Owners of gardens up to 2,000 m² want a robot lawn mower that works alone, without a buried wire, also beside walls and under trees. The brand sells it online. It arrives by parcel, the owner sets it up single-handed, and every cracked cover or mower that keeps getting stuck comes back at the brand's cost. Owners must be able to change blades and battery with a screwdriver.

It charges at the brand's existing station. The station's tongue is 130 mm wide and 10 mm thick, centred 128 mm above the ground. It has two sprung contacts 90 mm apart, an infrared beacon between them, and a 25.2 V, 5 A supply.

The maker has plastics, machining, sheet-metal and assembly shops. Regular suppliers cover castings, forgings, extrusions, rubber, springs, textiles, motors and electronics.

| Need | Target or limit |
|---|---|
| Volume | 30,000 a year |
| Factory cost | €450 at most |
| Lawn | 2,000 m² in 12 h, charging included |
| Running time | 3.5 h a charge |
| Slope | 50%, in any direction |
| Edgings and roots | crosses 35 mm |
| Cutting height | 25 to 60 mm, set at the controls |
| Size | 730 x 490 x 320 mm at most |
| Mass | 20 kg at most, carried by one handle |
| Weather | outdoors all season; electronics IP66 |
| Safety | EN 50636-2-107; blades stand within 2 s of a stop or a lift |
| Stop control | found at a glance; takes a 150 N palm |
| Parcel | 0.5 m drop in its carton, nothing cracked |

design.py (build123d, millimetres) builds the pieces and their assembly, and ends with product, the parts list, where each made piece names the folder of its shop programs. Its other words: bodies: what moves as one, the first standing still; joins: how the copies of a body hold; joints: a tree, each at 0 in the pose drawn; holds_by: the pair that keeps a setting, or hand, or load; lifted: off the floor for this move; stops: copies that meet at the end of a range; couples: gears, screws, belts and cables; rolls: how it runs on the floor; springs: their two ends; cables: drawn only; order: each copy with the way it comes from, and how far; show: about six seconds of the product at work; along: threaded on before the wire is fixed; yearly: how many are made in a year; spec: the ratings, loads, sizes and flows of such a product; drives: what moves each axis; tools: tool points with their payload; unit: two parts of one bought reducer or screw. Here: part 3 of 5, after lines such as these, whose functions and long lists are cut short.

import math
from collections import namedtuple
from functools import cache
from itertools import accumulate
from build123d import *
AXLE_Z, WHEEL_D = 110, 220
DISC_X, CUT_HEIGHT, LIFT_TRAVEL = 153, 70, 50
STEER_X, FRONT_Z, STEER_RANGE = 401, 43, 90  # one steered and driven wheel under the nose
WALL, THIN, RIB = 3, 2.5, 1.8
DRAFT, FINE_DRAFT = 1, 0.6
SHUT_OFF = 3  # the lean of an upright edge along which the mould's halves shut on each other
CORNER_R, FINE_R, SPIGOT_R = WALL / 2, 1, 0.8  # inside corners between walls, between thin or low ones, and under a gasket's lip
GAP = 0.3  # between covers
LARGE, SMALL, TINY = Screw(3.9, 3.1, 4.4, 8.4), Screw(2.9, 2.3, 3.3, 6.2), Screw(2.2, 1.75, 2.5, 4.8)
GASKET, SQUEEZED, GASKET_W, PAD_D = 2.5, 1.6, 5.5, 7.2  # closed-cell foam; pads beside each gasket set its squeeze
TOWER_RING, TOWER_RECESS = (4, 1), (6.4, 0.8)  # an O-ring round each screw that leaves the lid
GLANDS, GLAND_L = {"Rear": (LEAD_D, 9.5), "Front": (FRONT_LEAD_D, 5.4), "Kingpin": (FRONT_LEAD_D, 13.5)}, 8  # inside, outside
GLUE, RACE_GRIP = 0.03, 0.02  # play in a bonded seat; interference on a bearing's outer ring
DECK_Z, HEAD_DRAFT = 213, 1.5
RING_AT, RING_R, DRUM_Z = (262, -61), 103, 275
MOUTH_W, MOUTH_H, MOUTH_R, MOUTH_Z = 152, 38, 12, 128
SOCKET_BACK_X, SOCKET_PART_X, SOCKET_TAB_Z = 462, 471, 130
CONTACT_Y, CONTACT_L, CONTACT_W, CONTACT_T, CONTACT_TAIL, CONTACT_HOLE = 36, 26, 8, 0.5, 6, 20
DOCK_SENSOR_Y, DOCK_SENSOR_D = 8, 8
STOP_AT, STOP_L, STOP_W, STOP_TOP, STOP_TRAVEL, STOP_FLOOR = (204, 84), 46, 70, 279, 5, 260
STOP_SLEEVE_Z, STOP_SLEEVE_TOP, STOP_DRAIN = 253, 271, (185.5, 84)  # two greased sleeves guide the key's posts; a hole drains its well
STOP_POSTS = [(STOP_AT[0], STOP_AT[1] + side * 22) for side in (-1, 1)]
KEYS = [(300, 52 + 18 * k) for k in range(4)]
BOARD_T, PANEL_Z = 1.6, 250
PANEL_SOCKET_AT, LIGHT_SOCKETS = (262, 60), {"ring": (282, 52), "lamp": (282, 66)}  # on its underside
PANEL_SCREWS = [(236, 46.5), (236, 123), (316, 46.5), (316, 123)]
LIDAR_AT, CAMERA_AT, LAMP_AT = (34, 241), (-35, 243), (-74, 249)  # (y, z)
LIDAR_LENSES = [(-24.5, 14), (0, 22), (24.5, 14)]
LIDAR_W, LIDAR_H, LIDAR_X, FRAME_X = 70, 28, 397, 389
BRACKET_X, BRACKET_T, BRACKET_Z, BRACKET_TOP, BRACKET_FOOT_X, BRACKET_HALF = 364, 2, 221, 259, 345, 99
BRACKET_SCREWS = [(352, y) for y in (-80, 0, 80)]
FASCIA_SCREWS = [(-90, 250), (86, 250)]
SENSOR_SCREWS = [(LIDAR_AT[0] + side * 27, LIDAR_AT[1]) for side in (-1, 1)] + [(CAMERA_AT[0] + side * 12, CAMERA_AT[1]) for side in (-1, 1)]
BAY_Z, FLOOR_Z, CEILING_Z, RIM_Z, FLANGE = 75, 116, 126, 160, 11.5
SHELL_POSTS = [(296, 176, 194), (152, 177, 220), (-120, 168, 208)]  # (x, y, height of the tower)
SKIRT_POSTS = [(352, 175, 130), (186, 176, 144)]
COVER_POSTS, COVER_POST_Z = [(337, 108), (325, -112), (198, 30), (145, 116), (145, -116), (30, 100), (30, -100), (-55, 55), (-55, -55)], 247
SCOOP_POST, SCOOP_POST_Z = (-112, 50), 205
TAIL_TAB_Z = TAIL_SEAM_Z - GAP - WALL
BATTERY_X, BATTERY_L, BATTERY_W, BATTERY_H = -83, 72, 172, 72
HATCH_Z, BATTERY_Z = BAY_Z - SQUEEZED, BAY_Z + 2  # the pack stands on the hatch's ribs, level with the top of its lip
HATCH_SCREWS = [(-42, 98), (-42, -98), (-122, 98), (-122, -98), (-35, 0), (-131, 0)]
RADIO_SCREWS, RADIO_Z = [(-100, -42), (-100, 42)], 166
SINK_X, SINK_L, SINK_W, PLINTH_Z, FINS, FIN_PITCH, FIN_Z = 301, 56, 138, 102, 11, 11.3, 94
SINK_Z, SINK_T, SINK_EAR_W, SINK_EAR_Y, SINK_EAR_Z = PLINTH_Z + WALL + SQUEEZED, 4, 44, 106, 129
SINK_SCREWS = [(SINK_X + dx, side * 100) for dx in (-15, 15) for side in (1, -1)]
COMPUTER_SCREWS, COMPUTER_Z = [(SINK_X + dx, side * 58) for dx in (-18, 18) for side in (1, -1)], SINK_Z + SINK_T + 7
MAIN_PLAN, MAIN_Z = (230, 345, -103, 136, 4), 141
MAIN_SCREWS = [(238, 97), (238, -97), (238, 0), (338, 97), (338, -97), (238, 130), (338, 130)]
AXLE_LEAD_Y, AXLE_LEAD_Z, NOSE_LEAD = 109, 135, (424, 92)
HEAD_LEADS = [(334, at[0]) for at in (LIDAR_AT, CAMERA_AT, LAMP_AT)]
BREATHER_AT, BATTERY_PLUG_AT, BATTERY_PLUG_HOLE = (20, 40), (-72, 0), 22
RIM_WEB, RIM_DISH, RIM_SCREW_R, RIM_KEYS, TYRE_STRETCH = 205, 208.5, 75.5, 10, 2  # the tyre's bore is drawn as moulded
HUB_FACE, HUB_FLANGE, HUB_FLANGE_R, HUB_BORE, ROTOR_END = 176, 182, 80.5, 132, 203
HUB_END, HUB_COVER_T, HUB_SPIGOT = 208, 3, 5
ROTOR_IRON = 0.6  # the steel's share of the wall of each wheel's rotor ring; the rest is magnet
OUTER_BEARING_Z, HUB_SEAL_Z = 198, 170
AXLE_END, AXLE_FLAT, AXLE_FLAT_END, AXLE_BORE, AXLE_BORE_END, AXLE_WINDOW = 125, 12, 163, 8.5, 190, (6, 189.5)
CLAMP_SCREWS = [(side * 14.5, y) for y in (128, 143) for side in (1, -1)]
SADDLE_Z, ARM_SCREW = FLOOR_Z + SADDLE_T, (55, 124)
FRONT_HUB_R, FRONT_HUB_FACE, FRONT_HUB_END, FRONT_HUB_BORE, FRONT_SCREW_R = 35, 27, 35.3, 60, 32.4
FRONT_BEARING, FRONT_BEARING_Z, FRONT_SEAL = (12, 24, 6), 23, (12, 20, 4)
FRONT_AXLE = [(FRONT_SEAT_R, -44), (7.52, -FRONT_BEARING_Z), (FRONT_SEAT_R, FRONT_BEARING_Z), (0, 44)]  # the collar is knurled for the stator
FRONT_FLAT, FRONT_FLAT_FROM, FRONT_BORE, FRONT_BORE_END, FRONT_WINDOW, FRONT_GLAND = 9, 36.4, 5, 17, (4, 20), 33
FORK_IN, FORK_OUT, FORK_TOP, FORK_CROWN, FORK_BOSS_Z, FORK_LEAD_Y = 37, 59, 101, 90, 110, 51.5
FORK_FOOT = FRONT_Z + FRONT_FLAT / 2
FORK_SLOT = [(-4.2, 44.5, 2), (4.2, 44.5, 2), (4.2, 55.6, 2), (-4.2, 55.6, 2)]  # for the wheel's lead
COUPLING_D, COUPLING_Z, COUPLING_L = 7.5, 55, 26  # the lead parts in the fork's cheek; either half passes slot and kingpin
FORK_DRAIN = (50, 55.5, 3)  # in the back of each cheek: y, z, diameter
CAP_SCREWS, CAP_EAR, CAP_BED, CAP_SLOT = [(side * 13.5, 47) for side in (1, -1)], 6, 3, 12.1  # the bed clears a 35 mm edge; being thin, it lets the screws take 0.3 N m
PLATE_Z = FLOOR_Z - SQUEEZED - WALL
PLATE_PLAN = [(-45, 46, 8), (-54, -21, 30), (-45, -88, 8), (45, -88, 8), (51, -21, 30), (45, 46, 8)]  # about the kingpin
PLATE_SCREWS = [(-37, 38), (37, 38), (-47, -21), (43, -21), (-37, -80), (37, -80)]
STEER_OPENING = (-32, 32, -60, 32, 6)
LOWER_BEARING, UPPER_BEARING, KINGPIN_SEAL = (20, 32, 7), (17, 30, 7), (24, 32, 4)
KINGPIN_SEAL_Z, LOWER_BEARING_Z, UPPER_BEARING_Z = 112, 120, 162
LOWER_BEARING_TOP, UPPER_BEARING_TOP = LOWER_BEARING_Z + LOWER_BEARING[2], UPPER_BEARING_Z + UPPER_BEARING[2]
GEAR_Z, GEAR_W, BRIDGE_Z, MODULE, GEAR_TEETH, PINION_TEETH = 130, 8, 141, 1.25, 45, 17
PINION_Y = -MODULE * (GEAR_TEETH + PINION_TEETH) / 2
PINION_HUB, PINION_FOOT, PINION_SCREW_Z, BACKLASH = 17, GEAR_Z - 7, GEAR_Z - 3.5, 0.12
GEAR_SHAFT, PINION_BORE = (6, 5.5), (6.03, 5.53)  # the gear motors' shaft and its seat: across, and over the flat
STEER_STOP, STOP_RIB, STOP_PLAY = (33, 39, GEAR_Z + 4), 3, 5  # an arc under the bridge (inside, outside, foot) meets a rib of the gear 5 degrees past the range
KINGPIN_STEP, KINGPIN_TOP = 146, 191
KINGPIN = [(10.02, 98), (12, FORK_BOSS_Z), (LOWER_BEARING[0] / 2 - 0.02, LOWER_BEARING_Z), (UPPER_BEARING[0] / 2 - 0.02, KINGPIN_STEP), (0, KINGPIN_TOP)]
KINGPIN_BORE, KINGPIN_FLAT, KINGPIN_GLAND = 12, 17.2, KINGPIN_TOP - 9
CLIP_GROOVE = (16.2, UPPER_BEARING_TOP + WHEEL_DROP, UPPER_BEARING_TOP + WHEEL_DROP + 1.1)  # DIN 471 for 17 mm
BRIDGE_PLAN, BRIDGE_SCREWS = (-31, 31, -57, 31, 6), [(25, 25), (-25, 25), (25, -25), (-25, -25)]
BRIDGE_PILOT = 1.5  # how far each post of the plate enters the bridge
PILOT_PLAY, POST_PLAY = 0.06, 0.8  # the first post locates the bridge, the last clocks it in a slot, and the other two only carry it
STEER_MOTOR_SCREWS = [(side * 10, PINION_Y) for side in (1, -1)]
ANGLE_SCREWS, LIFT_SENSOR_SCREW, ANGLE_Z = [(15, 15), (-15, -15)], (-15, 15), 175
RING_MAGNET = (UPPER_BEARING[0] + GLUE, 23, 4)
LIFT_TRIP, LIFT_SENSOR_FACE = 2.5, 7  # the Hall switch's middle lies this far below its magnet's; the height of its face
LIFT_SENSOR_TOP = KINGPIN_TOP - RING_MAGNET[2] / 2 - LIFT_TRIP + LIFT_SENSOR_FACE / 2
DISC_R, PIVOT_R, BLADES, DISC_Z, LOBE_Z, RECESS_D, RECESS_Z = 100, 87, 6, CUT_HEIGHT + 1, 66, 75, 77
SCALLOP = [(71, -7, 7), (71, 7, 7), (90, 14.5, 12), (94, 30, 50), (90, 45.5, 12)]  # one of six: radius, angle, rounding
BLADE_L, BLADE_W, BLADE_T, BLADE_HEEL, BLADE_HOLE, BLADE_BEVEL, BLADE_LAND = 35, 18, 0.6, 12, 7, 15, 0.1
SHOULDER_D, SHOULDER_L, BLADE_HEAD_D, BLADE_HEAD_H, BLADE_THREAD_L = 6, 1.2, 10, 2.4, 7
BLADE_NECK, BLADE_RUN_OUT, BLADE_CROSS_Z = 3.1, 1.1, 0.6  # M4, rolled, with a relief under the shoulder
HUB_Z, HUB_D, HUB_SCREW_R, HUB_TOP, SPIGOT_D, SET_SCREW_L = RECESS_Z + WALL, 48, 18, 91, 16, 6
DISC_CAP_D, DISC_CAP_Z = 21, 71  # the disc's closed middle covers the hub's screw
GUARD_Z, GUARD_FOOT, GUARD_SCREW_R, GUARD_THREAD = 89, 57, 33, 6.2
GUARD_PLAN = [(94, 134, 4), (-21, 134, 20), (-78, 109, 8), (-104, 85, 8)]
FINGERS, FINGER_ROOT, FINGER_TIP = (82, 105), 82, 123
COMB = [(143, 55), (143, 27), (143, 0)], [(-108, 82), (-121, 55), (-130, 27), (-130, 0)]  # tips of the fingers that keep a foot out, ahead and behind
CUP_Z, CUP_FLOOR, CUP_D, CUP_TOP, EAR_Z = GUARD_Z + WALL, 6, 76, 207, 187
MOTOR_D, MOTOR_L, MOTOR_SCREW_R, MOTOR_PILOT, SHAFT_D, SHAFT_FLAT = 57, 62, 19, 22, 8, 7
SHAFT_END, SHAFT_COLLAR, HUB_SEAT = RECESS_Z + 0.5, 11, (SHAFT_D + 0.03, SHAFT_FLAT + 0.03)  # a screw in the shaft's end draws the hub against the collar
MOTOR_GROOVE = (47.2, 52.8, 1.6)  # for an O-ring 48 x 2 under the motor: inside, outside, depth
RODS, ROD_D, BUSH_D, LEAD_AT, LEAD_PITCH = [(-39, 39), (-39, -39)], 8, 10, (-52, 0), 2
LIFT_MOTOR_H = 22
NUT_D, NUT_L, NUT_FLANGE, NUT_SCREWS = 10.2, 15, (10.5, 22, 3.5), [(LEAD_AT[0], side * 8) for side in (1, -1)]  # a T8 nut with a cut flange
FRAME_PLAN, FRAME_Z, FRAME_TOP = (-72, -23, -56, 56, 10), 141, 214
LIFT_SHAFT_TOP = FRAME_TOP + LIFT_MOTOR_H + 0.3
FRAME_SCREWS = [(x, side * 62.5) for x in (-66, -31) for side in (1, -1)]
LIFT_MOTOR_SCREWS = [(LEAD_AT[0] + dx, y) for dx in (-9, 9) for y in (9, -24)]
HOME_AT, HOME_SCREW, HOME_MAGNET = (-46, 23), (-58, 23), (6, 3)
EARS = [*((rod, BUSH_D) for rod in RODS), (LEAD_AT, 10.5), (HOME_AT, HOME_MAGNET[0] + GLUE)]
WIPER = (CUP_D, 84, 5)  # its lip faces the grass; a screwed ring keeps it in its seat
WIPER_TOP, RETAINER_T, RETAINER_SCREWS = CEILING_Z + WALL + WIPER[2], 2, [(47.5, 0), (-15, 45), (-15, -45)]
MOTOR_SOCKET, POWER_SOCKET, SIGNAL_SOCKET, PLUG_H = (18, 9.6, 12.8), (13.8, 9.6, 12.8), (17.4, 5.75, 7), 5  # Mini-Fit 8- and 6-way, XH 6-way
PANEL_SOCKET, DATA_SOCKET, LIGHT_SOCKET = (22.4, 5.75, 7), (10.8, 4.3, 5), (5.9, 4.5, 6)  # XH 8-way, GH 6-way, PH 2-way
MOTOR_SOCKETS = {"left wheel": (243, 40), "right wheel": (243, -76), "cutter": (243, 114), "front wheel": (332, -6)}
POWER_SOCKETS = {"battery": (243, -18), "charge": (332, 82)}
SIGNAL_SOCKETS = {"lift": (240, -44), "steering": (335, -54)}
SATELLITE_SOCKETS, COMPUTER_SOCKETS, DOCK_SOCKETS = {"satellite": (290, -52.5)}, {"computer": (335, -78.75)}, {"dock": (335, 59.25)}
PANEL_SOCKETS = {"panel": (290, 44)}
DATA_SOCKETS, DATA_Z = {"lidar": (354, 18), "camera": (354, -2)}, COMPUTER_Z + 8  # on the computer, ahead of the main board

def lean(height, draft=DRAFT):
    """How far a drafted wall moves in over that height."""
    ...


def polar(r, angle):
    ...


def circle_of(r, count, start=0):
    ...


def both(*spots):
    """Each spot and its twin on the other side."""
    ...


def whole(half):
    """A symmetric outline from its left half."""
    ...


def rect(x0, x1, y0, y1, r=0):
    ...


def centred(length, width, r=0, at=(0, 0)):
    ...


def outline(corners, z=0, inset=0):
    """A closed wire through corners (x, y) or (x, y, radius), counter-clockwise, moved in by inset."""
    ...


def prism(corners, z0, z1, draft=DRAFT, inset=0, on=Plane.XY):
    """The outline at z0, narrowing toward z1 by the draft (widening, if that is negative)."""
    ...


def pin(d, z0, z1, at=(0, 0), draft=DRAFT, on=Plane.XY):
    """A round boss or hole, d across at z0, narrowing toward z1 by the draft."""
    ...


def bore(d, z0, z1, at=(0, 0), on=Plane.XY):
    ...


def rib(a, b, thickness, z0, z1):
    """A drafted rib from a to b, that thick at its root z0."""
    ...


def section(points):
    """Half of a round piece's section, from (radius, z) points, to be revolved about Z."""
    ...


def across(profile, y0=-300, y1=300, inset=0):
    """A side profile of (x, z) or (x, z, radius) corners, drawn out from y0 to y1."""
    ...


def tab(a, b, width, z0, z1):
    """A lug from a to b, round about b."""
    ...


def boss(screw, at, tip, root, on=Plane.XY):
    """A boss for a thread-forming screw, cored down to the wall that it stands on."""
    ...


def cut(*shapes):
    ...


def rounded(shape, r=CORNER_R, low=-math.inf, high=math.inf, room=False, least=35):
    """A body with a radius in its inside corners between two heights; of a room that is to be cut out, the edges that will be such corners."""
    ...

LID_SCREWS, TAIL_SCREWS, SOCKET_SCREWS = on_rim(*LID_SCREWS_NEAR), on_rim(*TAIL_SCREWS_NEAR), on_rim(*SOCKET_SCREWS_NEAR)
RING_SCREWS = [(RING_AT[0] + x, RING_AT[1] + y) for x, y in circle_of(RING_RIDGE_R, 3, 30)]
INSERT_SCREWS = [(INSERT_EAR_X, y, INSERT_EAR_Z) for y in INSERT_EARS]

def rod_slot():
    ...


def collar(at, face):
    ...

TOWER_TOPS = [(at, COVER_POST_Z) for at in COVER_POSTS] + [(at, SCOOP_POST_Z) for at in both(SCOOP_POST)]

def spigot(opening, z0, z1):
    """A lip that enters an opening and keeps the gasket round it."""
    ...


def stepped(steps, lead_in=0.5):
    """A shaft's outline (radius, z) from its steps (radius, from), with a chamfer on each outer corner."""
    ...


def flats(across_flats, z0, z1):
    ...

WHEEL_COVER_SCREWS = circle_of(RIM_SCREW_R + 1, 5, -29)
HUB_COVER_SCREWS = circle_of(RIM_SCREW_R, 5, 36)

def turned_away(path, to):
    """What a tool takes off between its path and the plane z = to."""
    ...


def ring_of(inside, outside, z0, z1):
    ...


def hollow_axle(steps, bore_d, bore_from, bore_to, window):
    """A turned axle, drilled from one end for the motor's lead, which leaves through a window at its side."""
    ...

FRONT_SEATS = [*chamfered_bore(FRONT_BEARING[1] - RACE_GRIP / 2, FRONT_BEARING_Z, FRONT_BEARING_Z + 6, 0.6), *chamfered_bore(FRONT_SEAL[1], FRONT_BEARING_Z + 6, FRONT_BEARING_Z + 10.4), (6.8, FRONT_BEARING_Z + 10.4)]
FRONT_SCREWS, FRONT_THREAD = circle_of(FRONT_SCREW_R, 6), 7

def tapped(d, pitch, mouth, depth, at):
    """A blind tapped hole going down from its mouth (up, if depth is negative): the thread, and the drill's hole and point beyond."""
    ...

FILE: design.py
def make_front_axle():
    end = FRONT_AXLE[-1][1]
    with BuildPart() as axle:
        add(hollow_axle(FRONT_AXLE, FRONT_BORE, end, FRONT_BORE_END, FRONT_WINDOW))
        cut(*flats(FRONT_FLAT, FRONT_FLAT_FROM, end), *flats(FRONT_FLAT, -end, -FRONT_FLAT_FROM))
    return axle.part


def lead_slot():
    """Where the wheel's lead passes from the fork's crown into the kingpin."""
    return prism(rect(-4.6, 4.6, 5, 25, 2), FORK_CROWN, KINGPIN[0][1], SHUT_OFF, -0.15)


def fork_casting():
    def body(inset, foot):
        outer = Solid.make_loft([outline(centred(length, 2 * half, 5), z, inset) for z, length, half in ((FORK_FOOT, 39, FORK_OUT), (FORK_TOP, 50, FORK_OUT + 1.2))], ruled=True)
        gap = Solid.extrude(Plane.YZ * Face(outline([(-FORK_IN, 20), (FORK_IN, 20), (FORK_IN - 1.1, FORK_CROWN, 5), (1.1 - FORK_IN, FORK_CROWN, 5)], -50, -inset)), (100, 0, 0))
        return outer.cut(gap, prism(centred(200, 200), 20, foot, 0))

    with BuildPart() as casting:
        add(body(0, FORK_FOOT))
        cut(body(WALL, FORK_FOOT + 6))
        add([pin(29, FORK_CROWN + WALL, FORK_BOSS_Z, draft=1.5), *(rib((side * 13, 0), (side * 23, 0), THIN, FORK_CROWN + WALL, FORK_TOP - 1) for side in (1, -1))])
        cut(pin(19.7, FORK_BOSS_Z, FORK_CROWN, draft=0.8), lead_slot(), prism(FORK_SLOT, FORK_FOOT, FORK_FOOT + 6, -2))
    return casting.part


def make_fork():
    with BuildPart() as fork:
        add(fork_casting())
        cut(bore(20, FORK_CROWN, FORK_BOSS_Z), *(bore(4, FORK_FOOT, FORK_FOOT + 6, at) for at in both(*CAP_SCREWS)))
        cut(*(bore(FORK_DRAIN[2], -25, -14, (side * FORK_DRAIN[0], FORK_DRAIN[1]), Plane.YZ) for side in (1, -1)))
    return fork.part


def make_axle_cap():
    """For the left cheek; the right one is the same piece, turned half round."""
    top, bed = FORK_FOOT - GAP, FRONT_Z - FRONT_FLAT / 2
    with BuildPart() as cap:
        foot = bed - CAP_BED
        bevels = across([(-5.8, foot - 1), (5.8, foot - 1), (14.8, foot + 8), (-14.8, foot + 8)])  # fore and aft, to ride over a root
        add([prism(rect(-19, 19, FORK_IN, FORK_OUT, 4), top, top - CAP_EAR, 1.5), prism(rect(-9.3, 9.3, FORK_IN + 0.2, FORK_OUT - 0.2, 2), top - CAP_EAR, foot, 1.5) & bevels])
        cut(prism(rect(-CAP_SLOT / 2, CAP_SLOT / 2, FORK_IN - 5, FORK_OUT - 3.3), bed, top, -2), *(pin(4.5, top - CAP_EAR, top, at, -2) for at in CAP_SCREWS))
    return cap.part


def make_kingpin():
    with BuildPart() as kingpin:
        revolve(section(stepped(KINGPIN)), Axis.Z)
        cut(bore(KINGPIN_BORE, KINGPIN[0][1], KINGPIN[-1][1]), pin(KINGPIN_BORE + 1, KINGPIN[-1][1], KINGPIN[-1][1] - 1, draft=45))
        cut(ring_of(CLIP_GROOVE[0], 20, *CLIP_GROOVE[1:]), *flats(KINGPIN_FLAT, LOWER_BEARING_TOP, KINGPIN_STEP))
    return kingpin.part


def steering_plate_moulding():
    top, shoulder, tip = PLATE_Z + WALL, LOWER_BEARING_TOP, BRIDGE_Z + BRIDGE_PILOT
    base = prism(PLATE_PLAN, top, PLATE_Z)
    with BuildPart() as plate:
        add([base, pin(LOWER_BEARING[1] + 6.4, top, shoulder + THIN), *(pin(LARGE.boss, tip, top, at, -FINE_DRAFT) for at in BRIDGE_SCREWS)])
        add(rounded(plate.part), mode=Mode.REPLACE)
        add(rounded(base.fuse(spigot(rect(*STEER_OPENING), top, FLOOR_Z + 2)).clean(), SPIGOT_R))
        add([pin(PAD_D, top, FLOOR_Z, at) for at in PLATE_SCREWS] + [collar(at, PLATE_Z) for at in PLATE_SCREWS])
        cut(*(pin(LARGE.pilot, tip, top, at, FINE_DRAFT) for at in BRIDGE_SCREWS))
        add([rib(polar(18, angle), polar(32.5, angle), THIN, top, shoulder + 2) for angle in range(45, 360, 90)] + [rib(polar(18, angle), polar(28, angle), RIB, top, shoulder) for angle in (0, 90, 180)])
        add([rib((x, -73), (x, -30), 1.5, PLATE_Z, PLATE_Z - 2) for x in range(-30, 31, 12)] + [rib((-32, y), (32, y), 1.5, PLATE_Z, PLATE_Z - 1.8) for y in range(-71, -30, 10)])
        cut(pin(LOWER_BEARING[1] - 0.3, PLATE_Z, shoulder), pin(LOWER_BEARING[1] + 1.2, PLATE_Z, PLATE_Z + 1, draft=45), bore(27, shoulder, shoulder + THIN))
        cut(*(bore(LARGE.clear, PLATE_Z, FLOOR_Z, at) for at in PLATE_SCREWS))
    return plate.part


def make_steering_plate():
    with BuildPart() as plate:
        add(steering_plate_moulding())
        cut(bore(LOWER_BEARING[1] - RACE_GRIP, PLATE_Z, LOWER_BEARING_TOP))
    return plate.part


def steering_bridge_moulding():
    top, (inside, outside, foot) = BRIDGE_Z + WALL, STEER_STOP
    rim, seat, swept = UPPER_BEARING_TOP, UPPER_BEARING_Z, STEER_RANGE + STOP_PLAY
    posts, pad = [*ANGLE_SCREWS, LIFT_SENSOR_SCREW], top + BRIDGE_PILOT
    ends = [rib((0, 0), polar(outside, 90 + side * swept), STOP_RIB, foot, BRIDGE_Z) for side in (1, -1)]
    wedge = prism([(0, 0), *(polar(60, 90 + share * swept) for share in (-1, -0.5, 0, 0.5, 1))], foot, BRIDGE_Z, 0)
    (pilot, *free, far), pocket, close, wide = BRIDGE_SCREWS, BRIDGE_Z + BRIDGE_PILOT, LARGE.boss + PILOT_PLAY, LARGE.boss + POST_PLAY
    slot = Plane((*far, 0), x_dir=Vector(pilot) - Vector(far), z_dir=(0, 0, 1))
    with BuildPart() as bridge:
        add([prism(rect(*BRIDGE_PLAN), BRIDGE_Z, top), pin(UPPER_BEARING[1] + 6, rim, top, draft=-DRAFT)])
        add(pin(outside, BRIDGE_Z, foot).cut(pin(inside, BRIDGE_Z, foot, draft=-DRAFT), wedge, *ends))
        add(rounded(bridge.part), mode=Mode.REPLACE)
        add([pin(SMALL.boss, ANGLE_Z, top, at, -FINE_DRAFT) for at in posts])
        add([rib(polar(17, angle), polar(32, angle), WALL, top, rim - 0.5) & pin(61, top, rim, draft=18) for angle in range(45, 360, 90)] + [pin(11, top, pad, at, 2) for at in BRIDGE_SCREWS])
        cut(pin(UPPER_BEARING[1] - 0.3, rim, seat), pin(UPPER_BEARING[1] + 0.9, rim, rim - 1, draft=45), bore(26.5, seat - WALL, seat))
        cut(rounded(pin(UPPER_BEARING[1] + 1.5, BRIDGE_Z - WALL, seat - WALL), low=top, room=True))
        cut(*(pin(SMALL.pilot, ANGLE_Z, ANGLE_Z - 10, at, FINE_DRAFT) for at in posts), *(pin(3.1, foot, ANGLE_Z - 13, at, FINE_DRAFT) for at in posts))
        cut(pin(close, pocket, BRIDGE_Z, pilot, -3), prism(centred(wide, close, close / 2 - 0.1), pocket, BRIDGE_Z, -3, on=slot), *(pin(wide, pocket, BRIDGE_Z, at, -3) for at in free))
        cut(bore(14.1, BRIDGE_Z, top, (0, PINION_Y)))
        cut(*(bore(LARGE.clear, BRIDGE_Z, pad, at) for at in BRIDGE_SCREWS), *(bore(SMALL.clear, BRIDGE_Z, top, at) for at in STEER_MOTOR_SCREWS))
    return bridge.part


def make_steering_bridge():
    with BuildPart() as bridge:
        add(steering_bridge_moulding())
        cut(bore(UPPER_BEARING[1] - RACE_GRIP, UPPER_BEARING_Z, UPPER_BEARING_TOP))
    return bridge.part


def gear_face(teeth, start, z):
    """Involute teeth at 20 degrees; the first points toward start."""
    pitch_r = MODULE * teeth / 2
    base, root, tip = pitch_r * math.cos(math.radians(20)), pitch_r - 1.25 * MODULE, pitch_r + MODULE
    involute = lambda r: math.degrees(math.tan(math.acos(base / r)) - math.acos(base / r))
    half = lambda r: math.degrees((math.pi * MODULE / 2 - BACKLASH) / 2 / pitch_r) + involute(pitch_r) - involute(max(r, base))
    radii, edges = [root + (tip - root) * k / 4 for k in range(5)], []
    for k in range(teeth):
        middle, following = start + 360 * k / teeth, start + 360 * (k + 1) / teeth
        rising, falling = [[(*polar(r, middle + side * half(r)), z) for r in radii] for side in (-1, 1)]
        edges += [Edge.make_spline(rising), Edge.make_line(rising[-1], falling[-1]), Edge.make_spline(falling[::-1]), Edge.make_line(falling[0], (*polar(root, following - half(root)), z))]
    return Face(Wire(edges))


def make_steering_gear():
    """Its long hub lies between the bearings' inner rings; the kingpin's flats slide in it."""
    top, rim, foot, end = GEAR_Z + GEAR_W, MODULE * (GEAR_TEETH / 2 - 1.25) - 2.6, LOWER_BEARING_TOP, UPPER_BEARING_Z - 0.2
    with BuildPart() as gear:
        extrude(gear_face(GEAR_TEETH, -90, GEAR_Z), GEAR_W, dir=(0, 0, 1))
        cut(pin(2 * rim, top, GEAR_Z + WALL, draft=2))
        add([pin(25, GEAR_Z + WALL, end, draft=FINE_DRAFT), pin(23.6, GEAR_Z, foot)])
        add(rounded(gear.part, high=GEAR_Z + WALL + 0.1), mode=Mode.REPLACE)
        add(rib((0, 11), (0, rim + 1), STOP_RIB, GEAR_Z + WALL, top))
        cut(pin(LOWER_BEARING[0] + 0.15, foot, end, draft=-FINE_DRAFT) & prism(centred(30, KINGPIN_FLAT + 0.1), foot, end, -FINE_DRAFT))
    return gear.part


def d_shaft(d, flat, z0, z1):
    return bore(d, z0, z1).cut(prism(rect(flat - d / 2, d, -d, d), z0, z1, 0))


def make_pinion():
    with BuildPart() as pinion:
        extrude(gear_face(PINION_TEETH, -90, GEAR_Z), GEAR_W, dir=(0, 0, 1))
        revolve(section(stepped([(PINION_HUB / 2, PINION_FOOT), (0, GEAR_Z + 1)])), Axis.Z)
        cut(d_shaft(*PINION_BORE, PINION_FOOT, GEAR_Z + GEAR_W), bore(4, 0, PINION_HUB, (0, PINION_SCREW_Z), Plane.YZ))
    return pinion.part


# ---------------------------------------------------------------- cutter and lift
def make_disc():
    scallops = [(*polar(r, angle + 60 * k), rounding) for k in range(BLADES) for r, angle, rounding in SCALLOP]
    with BuildPart() as disc:
        add([pin(2 * DISC_R, DISC_Z + WALL, DISC_Z), prism(scallops, DISC_Z, LOBE_Z, 25)])
        cut(prism(scallops, DISC_Z + WALL, LOBE_Z + WALL, 25, 1.9))
        add(pin(RECESS_D + 5, LOBE_Z + WALL, HUB_Z, draft=10))
        cut(pin(RECESS_D, LOBE_Z, RECESS_Z, draft=10))
        add(pin(DISC_CAP_D, RECESS_Z, DISC_CAP_Z, draft=2))
        add(rounded(disc.part), mode=Mode.REPLACE)
        cut(*(bore(4.5, RECESS_Z, HUB_Z, at) for at in circle_of(HUB_SCREW_R, 3)))
        cut(pin(SPIGOT_D + 0.2, HUB_Z, DISC_CAP_Z + 2.2, draft=2))
        add([rib(polar(38, angle), polar(end, angle), RIB, LOBE_Z + WALL, DISC_Z + WALL) for k in range(BLADES) for angle, end in ((60 * k, 70), (60 * k + 30, 91.5))])
        add([pin(10.4, DISC_Z + WALL, DISC_Z + 8, at) for at in circle_of(PIVOT_R, BLADES)])
        cut(*(bore(5, DISC_Z, DISC_Z + 8, at) for at in circle_of(PIVOT_R, BLADES)))
    return disc.part


BLADE_PLAN = [(-BLADE_HEEL, -4.5, 1), (-5, -BLADE_W / 2, 1), (BLADE_L - BLADE_HEEL, -BLADE_W / 2, 0.5), (BLADE_L - BLADE_HEEL, BLADE_W / 2, 0.5), (-5, BLADE_W / 2, 1), (-BLADE_HEEL, 4.5, 1)]


def make_blade():
    width = (BLADE_T - BLADE_LAND) / math.tan(math.radians(BLADE_BEVEL))
    with BuildPart() as blade:
        extrude(Face(outline(BLADE_PLAN)), BLADE_T, dir=(0, 0, 1))
        cut(bore(BLADE_HOLE, 0, BLADE_T))
        for side in (1, -1):
            bevel = [(side * BLADE_W / 2, BLADE_LAND), (side * BLADE_W / 2, BLADE_T), (side * (BLADE_W / 2 - width), BLADE_T)]
            cut(Solid.extrude(Plane.YZ * Face(outline(bevel, -BLADE_L)), (2 * BLADE_L, 0, 0)))
    return blade.part


BLADE_SCREW_HEAD = [(SHOULDER_D / 2, -SHOULDER_L), (SHOULDER_D / 2, 0), (BLADE_HEAD_D / 2, 0), (BLADE_HEAD_D / 2, 1), (3, BLADE_HEAD_H), (0, BLADE_HEAD_H)]
BLADE_SCREW_CROSS = [tuple(round(v, 2) for v in Vector(corner).rotate(Axis.Z, 90 * k))[:2] for k in range(4) for corner in ((2.2, -0.45), (2.2, 0.45), (0.45, 0.45))]


def make_blade_screw():
    tip, run_out = -SHOULDER_L - BLADE_THREAD_L, -SHOULDER_L - BLADE_RUN_OUT
    with BuildPart() as screw:
        revolve(section([(0, tip), (2, tip), (2, run_out), (BLADE_NECK / 2, run_out), (BLADE_NECK / 2, -SHOULDER_L), *BLADE_SCREW_HEAD]), Axis.Z)
        cut(block(BLADE_SCREW_CROSS, BLADE_CROSS_Z, BLADE_HEAD_H))
    return screw.part


def disc_hub_casting():
    with BuildPart() as casting:
        add([pin(HUB_D, HUB_Z, HUB_Z + 5.5, draft=2), pin(SPIGOT_D, HUB_Z, RECESS_Z, draft=2), pin(15, HUB_Z + 5.5, HUB_TOP, draft=2)])
        cut(pin(5.9, HUB_TOP, RECESS_Z, draft=1.5), pin(SHAFT_D + 1, HUB_TOP, HUB_TOP - 2, draft=45))
    return casting.part


def make_disc_hub():
    with BuildPart() as hub:
        add(disc_hub_casting())
        cut(d_shaft(*HUB_SEAT, RECESS_Z, HUB_TOP), *(bore(4, HUB_Z, HUB_Z + 5.5, at) for at in circle_of(HUB_SCREW_R, 3)))
    return hub.part


def make_guard():
    rail = [(FINGER_TIP - 3, 131), (-22, 131), (-76, 107.5)]
    nose = across([(-120, GUARD_FOOT), (FINGER_ROOT + 16, GUARD_FOOT, 12), (FINGER_TIP + 2, GUARD_Z - 6), (FINGER_TIP + 2, CUP_Z), (-120, CUP_Z)])
    with BuildPart() as guard:
        add(prism(whole(GUARD_PLAN), CUP_Z, GUARD_Z))
        for side in (1, -1):
            walls = [(rail[0], rail[1]), (rail[1], rail[2]), *(((FINGER_ROOT, y), (FINGER_TIP, y)) for y in FINGERS)]
            add([rib((a[0], side * a[1]), (b[0], side * b[1]), 3.8, CUP_Z, GUARD_FOOT - 1) & nose for a, b in walls])
        rim, roots = outline(whole(GUARD_PLAN), GUARD_Z), guard.edges().filter_by_position(Axis.Z, GUARD_Z - 0.1, GUARD_Z + 0.1)
        fillet([edge for edge in roots if edge.length > 50 and rim.distance_to(edge.center()) > WALL], CORNER_R)  # inside each rail
        # the combs ahead and behind stand outside the blades' sweep
        bow = across([(-118, GUARD_FOOT, 6), (118, GUARD_FOOT, 12), (145, GUARD_Z - 6), (145, CUP_Z), (-132, CUP_Z), (-132, GUARD_Z - 18)])
        sweep = pin(234, GUARD_FOOT - 2, GUARD_Z - 6)
        add([prism(rect(x0, x1, -59, 59, 4), CUP_Z, GUARD_Z) for x0, x1 in ((80, 121), (-120, -90))])
        add([rib((math.copysign(92, x), y), (x, y), 3.8, GUARD_Z + 1, GUARD_FOOT - 1).cut(sweep) & bow for row in COMB for x, y in whole(row)])
        add([rib(polar(44, angle), polar(92, angle), RIB, CUP_Z, CUP_Z + 5) for angle in range(0, 360, 45)])
        cut(bore(50, GUARD_Z, CUP_Z), *(bore(4.5, GUARD_Z, CUP_Z, at) for at in circle_of(GUARD_SCREW_R, 4)))
    return guard.part


def cup_notch():
    """The way for the motor's lead."""
    return prism(centred(16, 7, 0, (CUP_D / 2, 0)), EAR_Z + 1, CUP_TOP, -SHUT_OFF)


def cup_casting():
    r, floor = CUP_D / 2, CUP_Z + CUP_FLOOR
    with BuildPart() as casting:
        revolve(section([(MOTOR_PILOT / 2 + 0.1, CUP_Z), (r + 0.3, CUP_Z), (r + 1.5, CUP_TOP), (r - 2.3, CUP_TOP), (r - 4, floor), (MOTOR_PILOT / 2 + 0.3, floor)]), Axis.Z)
        for at, d in EARS:
            root = Vector(at).normalized() * (r - 1)
            add([pin(d + 6.4, CUP_TOP, EAR_Z, at), prism(rect(0, (Vector(at) - root).length, -2, 2), CUP_TOP, EAR_Z + 2, on=Plane(root, x_dir=Vector(at), z_dir=(0, 0, 1)))])
        add([pin(8, floor, floor + 6, at, 2) for at in circle_of(GUARD_SCREW_R, 4)] + [pin(7, CUP_TOP, EAR_Z, at) for at in NUT_SCREWS])
        cut(*(pin(d - 0.05, CUP_TOP, EAR_Z, at, 0.75) for at, d in EARS), *(pin(SMALL.pilot + 0.2, EAR_Z, EAR_Z + 9, at, 1.5) for at in NUT_SCREWS))
        cut(*(pin(4.5, CUP_Z, floor, at, -2) for at in circle_of(MOTOR_SCREW_R, 4, 45)), ring_of(*MOTOR_GROOVE[:2], floor - MOTOR_GROOVE[2], floor))
        cut(cup_notch())
    return casting.part


CUP_TURNED = [(CUP_D / 2 - 1.5, CUP_Z), (CUP_D / 2, CUP_Z + 2.6), (CUP_D / 2, EAR_Z - 3), (CUP_D / 2 + 2, EAR_Z - 2)]


def make_motor_cup():
    with BuildPart() as cup:
        add(cup_casting())
        cut(turned_away(CUP_TURNED, CUP_Z - 1), *(bore(d, EAR_Z, CUP_TOP, at) for at, d in EARS))
        cut(*(tapped(4, 0.7, CUP_Z, -GUARD_THREAD, at) for at in circle_of(GUARD_SCREW_R, 4)))
    return cup.part


def frame_body(inset=0):
    """Its open side, toward the cup, leans back."""
    x0, x1 = FRAME_PLAN[0] - 1, FRAME_PLAN[1] - WALL
    side = [(x0, FRAME_Z), (x1, FRAME_Z), (x1 - lean(FRAME_TOP - FRAME_Z, SHUT_OFF), FRAME_TOP), (x0, FRAME_TOP)]
    return prism(rect(*FRAME_PLAN), FRAME_Z, FRAME_TOP, inset=inset) & across(side)


def make_lift_frame():
    under = FRAME_TOP - WALL
    x0, x1, y0, y1, r = FRAME_PLAN
    with BuildPart() as frame:
        add([frame_body(), *(tab((x, y - math.copysign(16, y)), (x, y), 11, FRAME_Z, FRAME_Z + WALL) for x, y in FRAME_SCREWS)])
        cut(rounded(prism(rect(x0, x1 + 30, y0, y1, r), FRAME_Z, under, inset=WALL), low=under - 1, room=True), pin(CUP_D + 6, FRAME_Z, FRAME_TOP))
        add([pin(ROD_D + 6, under, CUP_TOP, at) for at in RODS] + [boss(SMALL, HOME_SCREW, FRAME_TOP + 5, FRAME_TOP)])
        cut(bore(ROD_D + 0.1, CUP_TOP, under, RODS[0]), prism(rod_slot(), under, CUP_TOP, -FINE_DRAFT), bore(11, under, FRAME_TOP, LEAD_AT), bore(SMALL.pilot - 0.1, under, FRAME_TOP, HOME_SCREW))
        cut(*(bore(SMALL.clear, under, FRAME_TOP, at) for at in LIFT_MOTOR_SCREWS), *(bore(LARGE.clear, FRAME_Z, FRAME_Z + WALL, at) for at in FRAME_SCREWS))
    return frame.part


def make_wiper_retainer():
    top = WIPER_TOP + RETAINER_T
    with BuildPart() as retainer:
        add([pin(WIPER[1] + 6, WIPER_TOP, top), *(tab((0.9 * x, 0.9 * y), (x, y), 8, WIPER_TOP, top) for x, y in RETAINER_SCREWS)])
        cut(pin(CUP_D + 4, WIPER_TOP, top, draft=-DRAFT), *(bore(SMALL.clear, WIPER_TOP, top, at) for at in RETAINER_SCREWS))
    return retainer.part


# ---------------------------------------------------------------- bought parts
def turned(points):
    with BuildPart() as part:
        revolve(section(points), Axis.Z)
    return part.part


def block(corners, z0, z1, on=Plane.XY):
    return prism(corners, z0, z1, 0, on=on)


def hexagon(across_flats):
    return circle_of(across_flats / math.sqrt(3), 6)


def make_tapping_screw(screw, length, flange=0):
    d, head, high = screw.d, 0.95 * screw.d, 0.83 * screw.d
    collar = [(flange / 2, 0), (flange / 2, 0.6), (head, 0.6)] if flange else [(head, 0)]
    with BuildPart() as part:
        revolve(section([(0, -length), (0.1 * d, -length), (d / 2, 0.8 * d - length), (d / 2, 0), *collar, (head, 0.58 * high), (0.66 * head, high), (0, high)]), Axis.Z)
        cut(block(centred(d, 0.2 * d), 0.46 * high, high), block(centred(0.2 * d, d), 0.46 * high, high))
    return part.part


def make_socket_screw(d, length, button=False):
    head = [(0.95 * d, 0), (0.95 * d, 0.08 * d), (0.8 * d, 0.3 * d), (0.39 * d, 0.55 * d), (0, 0.55 * d)] if button else [(0.88 * d, 0), (0.88 * d, 0.9 * d), (0.79 * d, d), (0, d)]
    with BuildPart() as part:
        revolve(section([(0, -length), (0.39 * d, -length), (d / 2, 0.12 * d - length), (d / 2, 0), *head]), Axis.Z)
        cut(block(hexagon(0.62 * d if button else 0.78 * d), 0.22 * d if button else 0.45 * d, d))
    return part.part


def make_countersunk_screw(d, length):
    with BuildPart() as part:
        revolve(section([(0, -length), (0.39 * d, -length), (d / 2, 0.1 * d - length), (d / 2, -0.62 * d), (1.12 * d, 0), (0, 0)]), Axis.Z)
        cut(block(hexagon(2 * d / 3), -0.4 * d, 0))
    return part.part


def make_set_screw():
    with BuildPart() as part:
        revolve(section([(0, -SET_SCREW_L), (1.55, -SET_SCREW_L), (2, 0.5 - SET_SCREW_L), (2, 0), (0, 0)]), Axis.Z)
        cut(block(hexagon(2), -2, 0))
    return part.part


def make_sleeve(inside, outside, length, start=0):
    """Inserts, bushes, rods and magnets."""
    return turned([(inside / 2, start), (outside / 2, start), (outside / 2, start + length), (inside / 2, start + length)])


def make_bearing(size):
    """The inner and the outer ring."""
    inside, outside, width = size
    between = inside + 0.32 * (outside - inside)
    return make_sleeve(inside, between, width), turned([(between / 2 + 0.1, 0.3), (outside / 2 - 0.16 * (outside - inside), 0.3), (outside / 2 - 0.16 * (outside - inside), 0), (outside / 2, 0), (outside / 2, width),
                                                        (outside / 2 - 0.16 * (outside - inside), width), (outside / 2 - 0.16 * (outside - inside), width - 0.3), (between / 2 + 0.1, width - 0.3)])


def make_lip_seal(size):
    inside, outside, width = size[0] / 2, size[1] / 2, size[2]
    return turned([(outside, 0), (outside, width), (outside - 1, width), (outside - 1, 1), (inside + 1.6, 1), (inside + 1.2, width - 0.5), (inside, width - 1), (inside, width - 1.6), (inside + 0.8, 0)])


def make_o_ring(inside, cord):
    """Drawn free; its groove squeezes it by a fifth."""
    with BuildPart() as ring:
        Torus((inside + cord) / 2, cord / 2)
    return ring.part


def make_circlip():
    with BuildPart() as clip:
        add(ring_of(CLIP_GROOVE[0], 19.8, 0, 1))
        cut(block(rect(0, 12, -1, 1), 0, 1))
    return clip.part


def make_grommet(hole, d=0, *spots):
    """A plug for a wall whose face is z = 0; without leads, the breather. Its slit is left out, and the holes are drawn as their leads stretch them"""
    r = hole / 2
    with BuildPart() as grommet:
        add(turned([(0, -6), (r - 0.3, -6), (r + 0.3, -4), (r + 0.3, 0), (r + 2, 0), (r + 2, 1.5), (r, 4), (0, 4)]))
        for at in spots:
            cut(bore(d, -6, 4, at))
    return grommet.part


def make_gland(name, start):
    """A rubber plug that seals a lead in a hollow shaft; drawn free, it is squeezed by 13 to 21%."""
    return make_sleeve(*GLANDS[name], GLAND_L, start)


def make_slot_grommet():
    with BuildPart() as grommet:
        add([prism(FORK_SLOT, FORK_FOOT + 0.5, FORK_FOOT + 6, 0, -0.25), prism(FORK_SLOT, FORK_FOOT + 6, COUPLING_Z + 6, 0, -0.6)])
        cut(prism(FORK_SLOT, FORK_FOOT, COUPLING_Z, 0, 0.6), bore(COUPLING_D - 0.3, COUPLING_Z, COUPLING_Z + 6, (0, FORK_LEAD_Y)))
    return grommet.part


def make_coupling():
    """Both halves, mated."""
    r, middle = COUPLING_D / 2, COUPLING_L / 2
    return turned([(0, 0), (r, 0), (r, middle - 0.3), (r - 0.6, middle - 0.3), (r - 0.6, middle + 0.3), (r, middle + 0.3), (r, COUPLING_L - 4), (r - 1, COUPLING_L), (0, COUPLING_L)])


def make_stator(radius, slots, stack, yoke, shaft, web):
    """Laminations on their carrier: yoke (inside, outside radius), web (from, to)."""
    tooth, shoe = 0.42 * math.pi * (yoke[1] + radius) / slots, 1.7 * math.pi * radius / slots
    pole = block(rect(yoke[1] - 1, radius - 1.5, -tooth / 2, tooth / 2), *stack).fuse(block(rect(radius - 2.2, radius, -shoe / 2, shoe / 2), *stack) & bore(2 * radius, *stack))
    with BuildPart() as stator:
        add([ring_of(2 * yoke[0], 2 * yoke[1], *stack), ring_of(shaft, 2 * yoke[0] + 1, *web), *(Rot(0, 0, 360 * k / slots) * pole for k in range(slots))])
    return stator.part


def make_winding(radius, slots, stack, yoke, ends):
    tooth, wide = 0.42 * math.pi * (yoke + radius) / slots, 1.92 * math.pi * (yoke + 0.3) / slots
    coil = block(rect(-wide / 2, wide / 2, stack[0] - ends, stack[1] + ends, 2), yoke + 0.3, radius - 2.4, Plane.YZ).cut(block(rect(-tooth / 2, tooth / 2, *stack), 0, radius, Plane.YZ))
    with BuildPart() as winding:
        add([ring_of(2 * yoke - 2, 2 * yoke + 2, stack[0] - 1.5, stack[0]), *(Rot(0, 0, 360 * k / slots) * coil for k in range(slots))])
    return winding.part


def make_rotor(outside, radius, magnets, z0, z1):
    """A steel ring lined with magnets."""
    iron = outside / 2 - ROTOR_IRON * (outside / 2 - radius)
    with BuildPart() as rotor:
        add(ring_of(2 * radius, outside, z0, z1))
        cut(*(Rot(0, 0, 360 * k / magnets) * block(rect(radius - 1, iron, -0.5, 0.5), z0, z1) for k in range(magnets)))
    return rotor.part


def make_cutter_motor():
    z = CUP_Z + CUP_FLOOR
    with BuildPart() as motor:
        revolve(section([(SHAFT_D / 2 + 0.1, z - 2), (MOTOR_PILOT / 2, z - 2), (MOTOR_PILOT / 2, z), (MOTOR_D / 2, z), (MOTOR_D / 2, z + MOTOR_L - 2), (MOTOR_D / 2 - 2, z + MOTOR_L), (0, z + MOTOR_L), (0, z + MOTOR_L - 6),
                         (SHAFT_D / 2 + 0.1, z + MOTOR_L - 6), (SHAFT_D / 2 + 0.1, z + 48), (14.5, z + 48), (14.5, z + 12), (SHAFT_D / 2 + 0.1, z + 12)]), Axis.Z)
        cut(*(bore(4, z, z + 8, at) for at in circle_of(MOTOR_SCREW_R, 4, 45)))
    return motor.part


def make_cutter_rotor():
    z = CUP_Z + CUP_FLOOR
    with BuildPart() as rotor:
        add([d_shaft(SHAFT_D, SHAFT_FLAT, SHAFT_END, HUB_TOP), bore(SHAFT_COLLAR, HUB_TOP, z - 2.5), bore(SHAFT_D, z - 2.5, z + MOTOR_L - 6.1), bore(28, z + 12.1, z + 47.9)])
        cut(bore(4, SHAFT_END, SHAFT_END + 12))
    return rotor.part


def make_steering_motor():
    z = BRIDGE_Z + WALL
    with BuildPart() as motor:
        add([bore(14, z - 2, z), bore(28, z, z + 22), bore(27.5, z + 22, z + 50), bore(22, z + 50, z + 55)])
        cut(bore(6.2, z - 2, z + 10), *(bore(3, z, z + 6, (x, 0)) for x, _ in STEER_MOTOR_SCREWS))
    return motor.part


def make_steering_shaft():
    with BuildPart() as shaft:
        add([d_shaft(*GEAR_SHAFT, PINION_FOOT, GEAR_Z + GEAR_W), bore(GEAR_SHAFT[0], GEAR_Z + GEAR_W, BRIDGE_Z + WALL + 9.9)])
    return shaft.part


def make_angle_sensor():
    with BuildPart() as sensor:
        add([bore(33, ANGLE_Z, ANGLE_Z + 5), *(tab((0, 0), at, 8, ANGLE_Z, ANGLE_Z + 2) for at in ANGLE_SCREWS)])
        cut(bore(24, ANGLE_Z, ANGLE_Z + 5), *(bore(SMALL.clear, ANGLE_Z, ANGLE_Z + 2, at) for at in ANGLE_SCREWS))
    return sensor.part


def make_lift_sensor():
    """A unipolar Hall switch that faces the lower, south pole of the magnet on the kingpin's end; it lets go as the magnet's middle drops past it."""
    with BuildPart() as sensor:
        add([block(rect(-5, 5, 17, 26, 1), ANGLE_Z, LIFT_SENSOR_TOP), block(rect(-4, 4, RING_MAGNET[1] / 2 + 1, 18), LIFT_SENSOR_TOP - LIFT_SENSOR_FACE, LIFT_SENSOR_TOP), tab((-3, 22.5), LIFT_SENSOR_SCREW, 7, ANGLE_Z, ANGLE_Z + 2)])
        cut(bore(SMALL.clear, ANGLE_Z, ANGLE_Z + 2, LIFT_SENSOR_SCREW))
    return sensor.part


def make_lift_motor():
    """The encoder sits on the motor's tail."""
    x, z = LEAD_AT[0], FRAME_TOP
    with BuildPart() as motor:
        add([block(rect(x - 16, x + 16, -31, 15, 2), z, z + LIFT_MOTOR_H), *(bore(d, y0, y1, (x + 3, z + 12.5), Plane.XZ) for d, y0, y1 in ((24, 31, 70), (21, 70, 77)))])
        cut(bore(10.2, z, z + LIFT_MOTOR_H, LEAD_AT), *(bore(3, z, z + 6, at) for at in LIFT_MOTOR_SCREWS))
    return motor.part


def make_lift_shaft():
    with BuildPart() as shaft:
        add(bore(10, FRAME_TOP, LIFT_SHAFT_TOP))
        cut(d_shaft(*GEAR_SHAFT, FRAME_TOP, LIFT_SHAFT_TOP))
    return shaft.part


def make_lead_screw():
    """Its end slips through the hollow shaft; a screw and washer draw its shoulder up, and carry the cutter."""
    top, (d, flat) = LIFT_SHAFT_TOP - 0.5, (size - 0.04 for size in GEAR_SHAFT)
    with BuildPart() as screw:
        add([bore(8, EAR_Z - LIFT_TRAVEL - 6, FRAME_TOP), d_shaft(d, flat, FRAME_TOP, top) & Solid.revolve(section([(0, FRAME_TOP), (4, FRAME_TOP), (4, top - 1.7), (2.3, top), (0, top)]), 360, Axis.Z)])
        cut(bore(3, top - 9, top))
    return screw.part


def make_lead_nut():
    width, length, thickness = NUT_FLANGE
    foot = EAR_Z - thickness
    with BuildPart() as nut:
        add([bore(NUT_D, foot, foot + NUT_L), bore(length, foot, EAR_Z) & block(centred(width, length + 1), foot, EAR_Z)])
        cut(bore(8.1, foot, foot + NUT_L), *(bore(3.5, foot, EAR_Z, (0, y)) for _, y in NUT_SCREWS))
    return nut.part


def make_home_sensor():
    with BuildPart() as sensor:
        add([block(centred(12, 10, 1, HOME_AT), FRAME_TOP + 0.2, FRAME_TOP + 7), tab(HOME_AT, HOME_SCREW, 8, FRAME_TOP + 5, FRAME_TOP + 7)])
        cut(bore(SMALL.clear, FRAME_TOP, FRAME_TOP + 8, HOME_SCREW))
    return sensor.part

def make_battery():
    """24 cells between two holders, with the protection board and its socket on top."""
    plan = centred(BATTERY_L, BATTERY_W, 5)
    with BuildPart() as pack:
        add([block(plan, 0, 9), block(plan, BATTERY_H - 12, BATTERY_H - 3), block(centred(50, 150, 2), BATTERY_H - 3, BATTERY_H)])
        with Locations((0, 0, BATTERY_H / 2 - 1.5)), GridLocations(22, 21, 3, 8):
            Cylinder(9.2, 65)
        add(Pos(BATTERY_PLUG_AT[0] - BATTERY_X, BATTERY_PLUG_AT[1], BATTERY_H) * make_board_socket(POWER_SOCKET))
    return pack.part


def make_slab(length, width, height, r=2, holes=(), hole=SMALL.clear):
    """Pads, glass, the display and the aerials."""
    with BuildPart() as slab:
        add(block(centred(length, width, r), 0, height))
        if holes:
            cut(*(bore(hole, 0, height, at) for at in holes))
    return slab.part


def make_computer():
    base, socket = SINK_Z + SINK_T, make_board_socket(DATA_SOCKET)
    with BuildPart() as computer:
        add([block(centred(50, 100, 2, (SINK_X, 0)), base, DATA_Z), block(centred(50, 126, 2, (SINK_X, 0)), COMPUTER_Z, COMPUTER_Z + BOARD_T), block(rect(SINK_X, 360, -11, 27, 2), DATA_Z - BOARD_T, DATA_Z)])
        add([Pos(*at, DATA_Z) * socket for at in DATA_SOCKETS.values()])
        cut(*(bore(SMALL.clear, COMPUTER_Z, COMPUTER_Z + 2, at) for at in COMPUTER_SCREWS))
    return computer.part


def make_lidar():
    with BuildPart() as lidar:
        add(block(centred(LIDAR_W, LIDAR_H, 3, LIDAR_AT), BRACKET_X, LIDAR_X, Plane.YZ))
        for dy, d in LIDAR_LENSES:
            cut(bore(d + 3, LIDAR_X - 1, LIDAR_X, (LIDAR_AT[0] + dy, LIDAR_AT[1]), Plane.YZ), bore(d, LIDAR_X - 4, LIDAR_X, (LIDAR_AT[0] + dy, LIDAR_AT[1]), Plane.YZ))
        cut(*(bore(3, BRACKET_X, BRACKET_X + 6, at, Plane.YZ) for at in SENSOR_SCREWS[:2]))
    return lidar.part


def make_lens(d):
    with BuildPart() as lens:
        with BuildSketch(Plane.XZ):
            with BuildLine():
                Polyline((0, 3 + d / 8), (0, 0), (d / 2, 0), (d / 2, 3))
                TangentArc((0, 3 + d / 8), (d / 2, 3), tangent=(1, 0))
            make_face()
        revolve(axis=Axis.Z)
    return lens.part


def make_camera():
    with BuildPart() as camera:
        add([block(centred(32, 24, 3, CAMERA_AT), BRACKET_X, FRAME_X - 1, Plane.YZ), bore(12, FRAME_X - 1, FRAME_X + 5, CAMERA_AT, Plane.YZ)])
        cut(pin(9, FRAME_X + 5, FRAME_X + 4, CAMERA_AT, 50, Plane.YZ), *(bore(3, BRACKET_X, BRACKET_X + 6, at, Plane.YZ) for at in SENSOR_SCREWS[2:]))
    return camera.part


def make_key_switch():
    with BuildPart() as switch:
        add([block(centred(6, 6), 0, 3.5), bore(3.5, 3.5, 5)])
    return switch.part


def make_board_socket(size):
    """With a keyway in one wall; its length lies along y."""
    length, width, height = size
    with BuildPart() as socket:
        add(block(centred(width, length), 0, height))
        cut(block(centred(width - 1.6, length - 1.6), 2, height), block(rect(0, width, -1.5, 1.5), 3, height))
    return socket.part


def make_plug(size):
    length, width, height = size
    with BuildPart() as plug:
        add([block(centred(width - 1.56, length - 1.56), 2, height), block(centred(width, length, 0.5), height, height + PLUG_H), block(rect(0, width / 2, -1.4, 1.4), 3, height)])
    return plug.part


# ---------------------------------------------------------------- where the copies stand
HERE, TURNED = Location(), Rot(0, 0, 180)
WHEELS = [Location((0, 0, AXLE_Z), (-90, 0, 0)) * TURNED, Location((0, 0, AXLE_Z), (90, 0, 0))]  # left, right
FRONT = Location((STEER_X, 0, FRONT_Z), (-90, 0, 0))
KINGPIN_AXIS, PINION_AXIS, DISC_AXIS, RING_AXIS = Pos(STEER_X, 0), Pos(STEER_X, PINION_Y), Pos(DISC_X, 0), Pos(*RING_AT)
FORWARD = Location(Plane.YZ)  # places given as (y, z) and x
CONTACTS = [Location(Plane((SOCKET_BACK_X, side * CONTACT_Y, MOUTH_Z), x_dir=(0, side, 0), z_dir=(1, 0, 0))) for side in (1, -1)]


def upright(spots, z, *frames):
    """Places at height z; a screw that stands so goes in from above."""
    return [frame * Pos(x, y, z) for frame in frames or [HERE] for x, y, *_ in spots]


def inverted(spots, z, *frames):
    return [place * Rot(180, 0, 0) for place in upright(spots, z, *frames)]


CENTRE, MAIN_TOP, PANEL_TOP = [(0, 0)], MAIN_Z + BOARD_T, PANEL_Z + BOARD_T
PLACES = {
    "Shell screw": [inverted([at], at[2] - WALL)[0] for at in both(*SHELL_POSTS)],
    "Skirt screw": [inverted([at], at[2] - WALL)[0] for at in both(*SKIRT_POSTS)],
    "Cover screw": inverted(COVER_POSTS, COVER_POST_Z - WALL),
    "Scoop screw": inverted(both(SCOOP_POST), SCOOP_POST_Z - WALL),
    "Socket screw": inverted(SOCKET_SCREWS, SOCKET_TAB_Z),
    "Tail screw": upright(TAIL_SCREWS, TAIL_TAB_Z - 1 + WALL),
    "Tail insert screw": [upright([(y, z)], x + THIN, FORWARD)[0] for x, y, z in INSERT_SCREWS],
    "Fascia screw": inverted(FASCIA_SCREWS, BRACKET_X - BRACKET_T, FORWARD),
    "Sensor screw": inverted(SENSOR_SCREWS, BRACKET_X - BRACKET_T, FORWARD),
    "Bracket screw": upright(BRACKET_SCREWS, BRACKET_Z + BRACKET_T),
    "Ring screw": inverted(RING_SCREWS, DRUM_Z - WALL),
    "Panel screw": inverted(PANEL_SCREWS, PANEL_Z),
    "Key screw": inverted(STOP_POSTS, STOP_SLEEVE_Z),
    "Stop spring": upright(STOP_POSTS, STOP_FLOOR),
    "Key switch": upright(KEYS, PANEL_TOP),
    "Contact screw": upright([(CONTACT_HOLE, 0)], CONTACT_T, *CONTACTS),
    "Dock sensor": upright([(side * DOCK_SENSOR_Y, MOUTH_Z) for side in (1, -1)], SOCKET_BACK_X - THIN, FORWARD),
    "Lid screw": inverted(LID_SCREWS, RIM_Z - WALL),
    "Hatch screw": inverted(HATCH_SCREWS, HATCH_Z - WALL),
    "Battery pad": upright(both((BATTERY_X, 50)), BATTERY_Z + BATTERY_H),
    "Sink screw": upright(SINK_SCREWS, SINK_EAR_Z + WALL),
    "Computer screw": upright(COMPUTER_SCREWS, COMPUTER_Z + BOARD_T),
    "Board screw": upright(MAIN_SCREWS, MAIN_TOP),
    "Aerial screw": upright(RADIO_SCREWS, RADIO_Z + BOARD_T),
    "Tub grommet": upright(both((0, AXLE_LEAD_Y)), AXLE_LEAD_Z),
    "Nose grommet": upright([NOSE_LEAD], FLOOR_Z + WALL),
    "Tower O-ring": [Pos(*at, z - TOWER_RECESS[1] / 2) for at, z in TOWER_TOPS],
    "Lid grommet": upright(HEAD_LEADS[:2], DECK_Z),
    "Motor socket": upright(MOTOR_SOCKETS.values(), MAIN_TOP),
    "Power socket": upright(POWER_SOCKETS.values(), MAIN_TOP),
    "Signal socket": upright(SIGNAL_SOCKETS.values(), MAIN_TOP),
    "Satellite socket": upright(SATELLITE_SOCKETS.values(), MAIN_TOP),
    "Computer socket": upright(COMPUTER_SOCKETS.values(), MAIN_TOP),
    "Dock socket": upright(DOCK_SOCKETS.values(), MAIN_TOP),
    "Panel socket": inverted([PANEL_SOCKET_AT], PANEL_Z) + upright(PANEL_SOCKETS.values(), MAIN_TOP),
    "Light socket": inverted(LIGHT_SOCKETS.values(), PANEL_Z),
    "Data plug": upright(DATA_SOCKETS.values(), DATA_Z),
    "Axle saddle": upright(CENTRE, FLOOR_Z) + inverted(CENTRE, SADDLE_Z),
    "Arm screw": inverted(both(ARM_SCREW), FLOOR_Z),
    "Clamp insert": inverted(CLAMP_SCREWS, SADDLE_Z, HERE, TURNED),
    "Clamp screw": inverted(CLAMP_SCREWS, AXLE_Z - AXLE_FLAT / 2 - WALL, HERE, TURNED),
    "Inner bearing": upright(CENTRE, HUB_FACE, *WHEELS),
    "Outer bearing": upright(CENTRE, OUTER_BEARING_Z, *WHEELS),
    "Hub screw": inverted(HUB_COVER_SCREWS, HUB_FACE - HUB_COVER_T, *WHEELS),
    "Rim screw": inverted(circle_of(RIM_SCREW_R, 5), HUB_FACE, *WHEELS),
    "Wheel cover screw": inverted(WHEEL_COVER_SCREWS, RIM_WEB, *WHEELS),
    "Front bearing": upright(CENTRE, FRONT_BEARING_Z, FRONT) + inverted(CENTRE, -FRONT_BEARING_Z, FRONT),
    "Front seal": inverted(CENTRE, FRONT_SEATS[-1][1], FRONT) + upright(CENTRE, -FRONT_SEATS[-1][1], FRONT),
    "Front cover screw": upright(FRONT_SCREWS, FRONT_HUB_FACE + 4, FRONT),
    "Cap screw": inverted(CAP_SCREWS, FORK_FOOT - GAP - CAP_EAR, KINGPIN_AXIS, KINGPIN_AXIS * TURNED),
    "Plate screw": inverted(PLATE_SCREWS, PLATE_Z, KINGPIN_AXIS),
    "Bridge screw": upright(BRIDGE_SCREWS, BRIDGE_Z + WALL + BRIDGE_PILOT, KINGPIN_AXIS),
    "Steering motor screw": inverted(STEER_MOTOR_SCREWS, BRIDGE_Z, KINGPIN_AXIS),
    "Angle sensor screw": upright(ANGLE_SCREWS, ANGLE_Z + 2, KINGPIN_AXIS),
    "Guide rod": upright(RODS, CEILING_Z + WALL, DISC_AXIS),
    "Guide bush": upright(RODS, EAR_Z, DISC_AXIS),
    "Frame screw": upright(FRAME_SCREWS, FRAME_Z + WALL, DISC_AXIS),
    "Lift motor screw": inverted(LIFT_MOTOR_SCREWS, FRAME_TOP - WALL, DISC_AXIS),
    "Nut screw": inverted(NUT_SCREWS, EAR_Z - NUT_FLANGE[2], DISC_AXIS),
    "Retainer screw": upright(RETAINER_SCREWS, WIPER_TOP + RETAINER_T, DISC_AXIS),
    "Pinion screw": [PINION_AXIS * Location((GEAR_SHAFT[1] - GEAR_SHAFT[0] / 2 + SET_SCREW_L, 0, PINION_SCREW_Z), (0, 90, 0))],
    "Cutter motor screw": inverted(circle_of(MOTOR_SCREW_R, 4, 45), CUP_Z, DISC_AXIS),
    "Guard screw": inverted(circle_of(GUARD_SCREW_R, 4), GUARD_Z, DISC_AXIS),
    "Disc screw": inverted(circle_of(HUB_SCREW_R, 3), RECESS_Z, DISC_AXIS),
    "Blade insert": inverted(circle_of(PIVOT_R, BLADES), DISC_Z, DISC_AXIS),
    "Blade screw": inverted(circle_of(PIVOT_R, BLADES), DISC_Z - SHOULDER_L, DISC_AXIS),
    "Blade": [DISC_AXIS * Rot(0, 0, 360 * k / BLADES) * Pos(PIVOT_R, 0, CUT_HEIGHT) for k in range(BLADES)],
}
ON_MAIN_BOARD = ("Motor", "Power", "Signal", "Satellite", "Computer", "Dock")
PLUGGED = (*ON_MAIN_BOARD, "Panel", "Light")
MAIN_SOCKETS, MAIN_PLUGS = ([f"{kind} {half}" for kind in ON_MAIN_BOARD] for half in ("socket", "plug"))
PLACES |= {f"{kind} plug": PLACES[f"{kind} socket"] for kind in PLUGGED}

if __name__ == "__main__":
    large = {length: make_tapping_screw(LARGE, length) for length in (12, 16)}
    small = {length: make_tapping_screw(SMALL, length) for length in (6.5, 9.5)}
    m3, m4 = make_socket_screw(3, 8, button=True), {length: make_socket_screw(4, length, button=True) for length in (8, 12)}
    sensor_screw, clamp_screw, cover_screw = make_socket_screw(3, 6, button=True), make_socket_screw(5, 30), make_socket_screw(2.5, 10)
    key_screw, contact_screw, blade_screw = make_tapping_screw(SMALL, 9.5, flange=9), make_tapping_screw(TINY, 6.5), make_blade_screw()
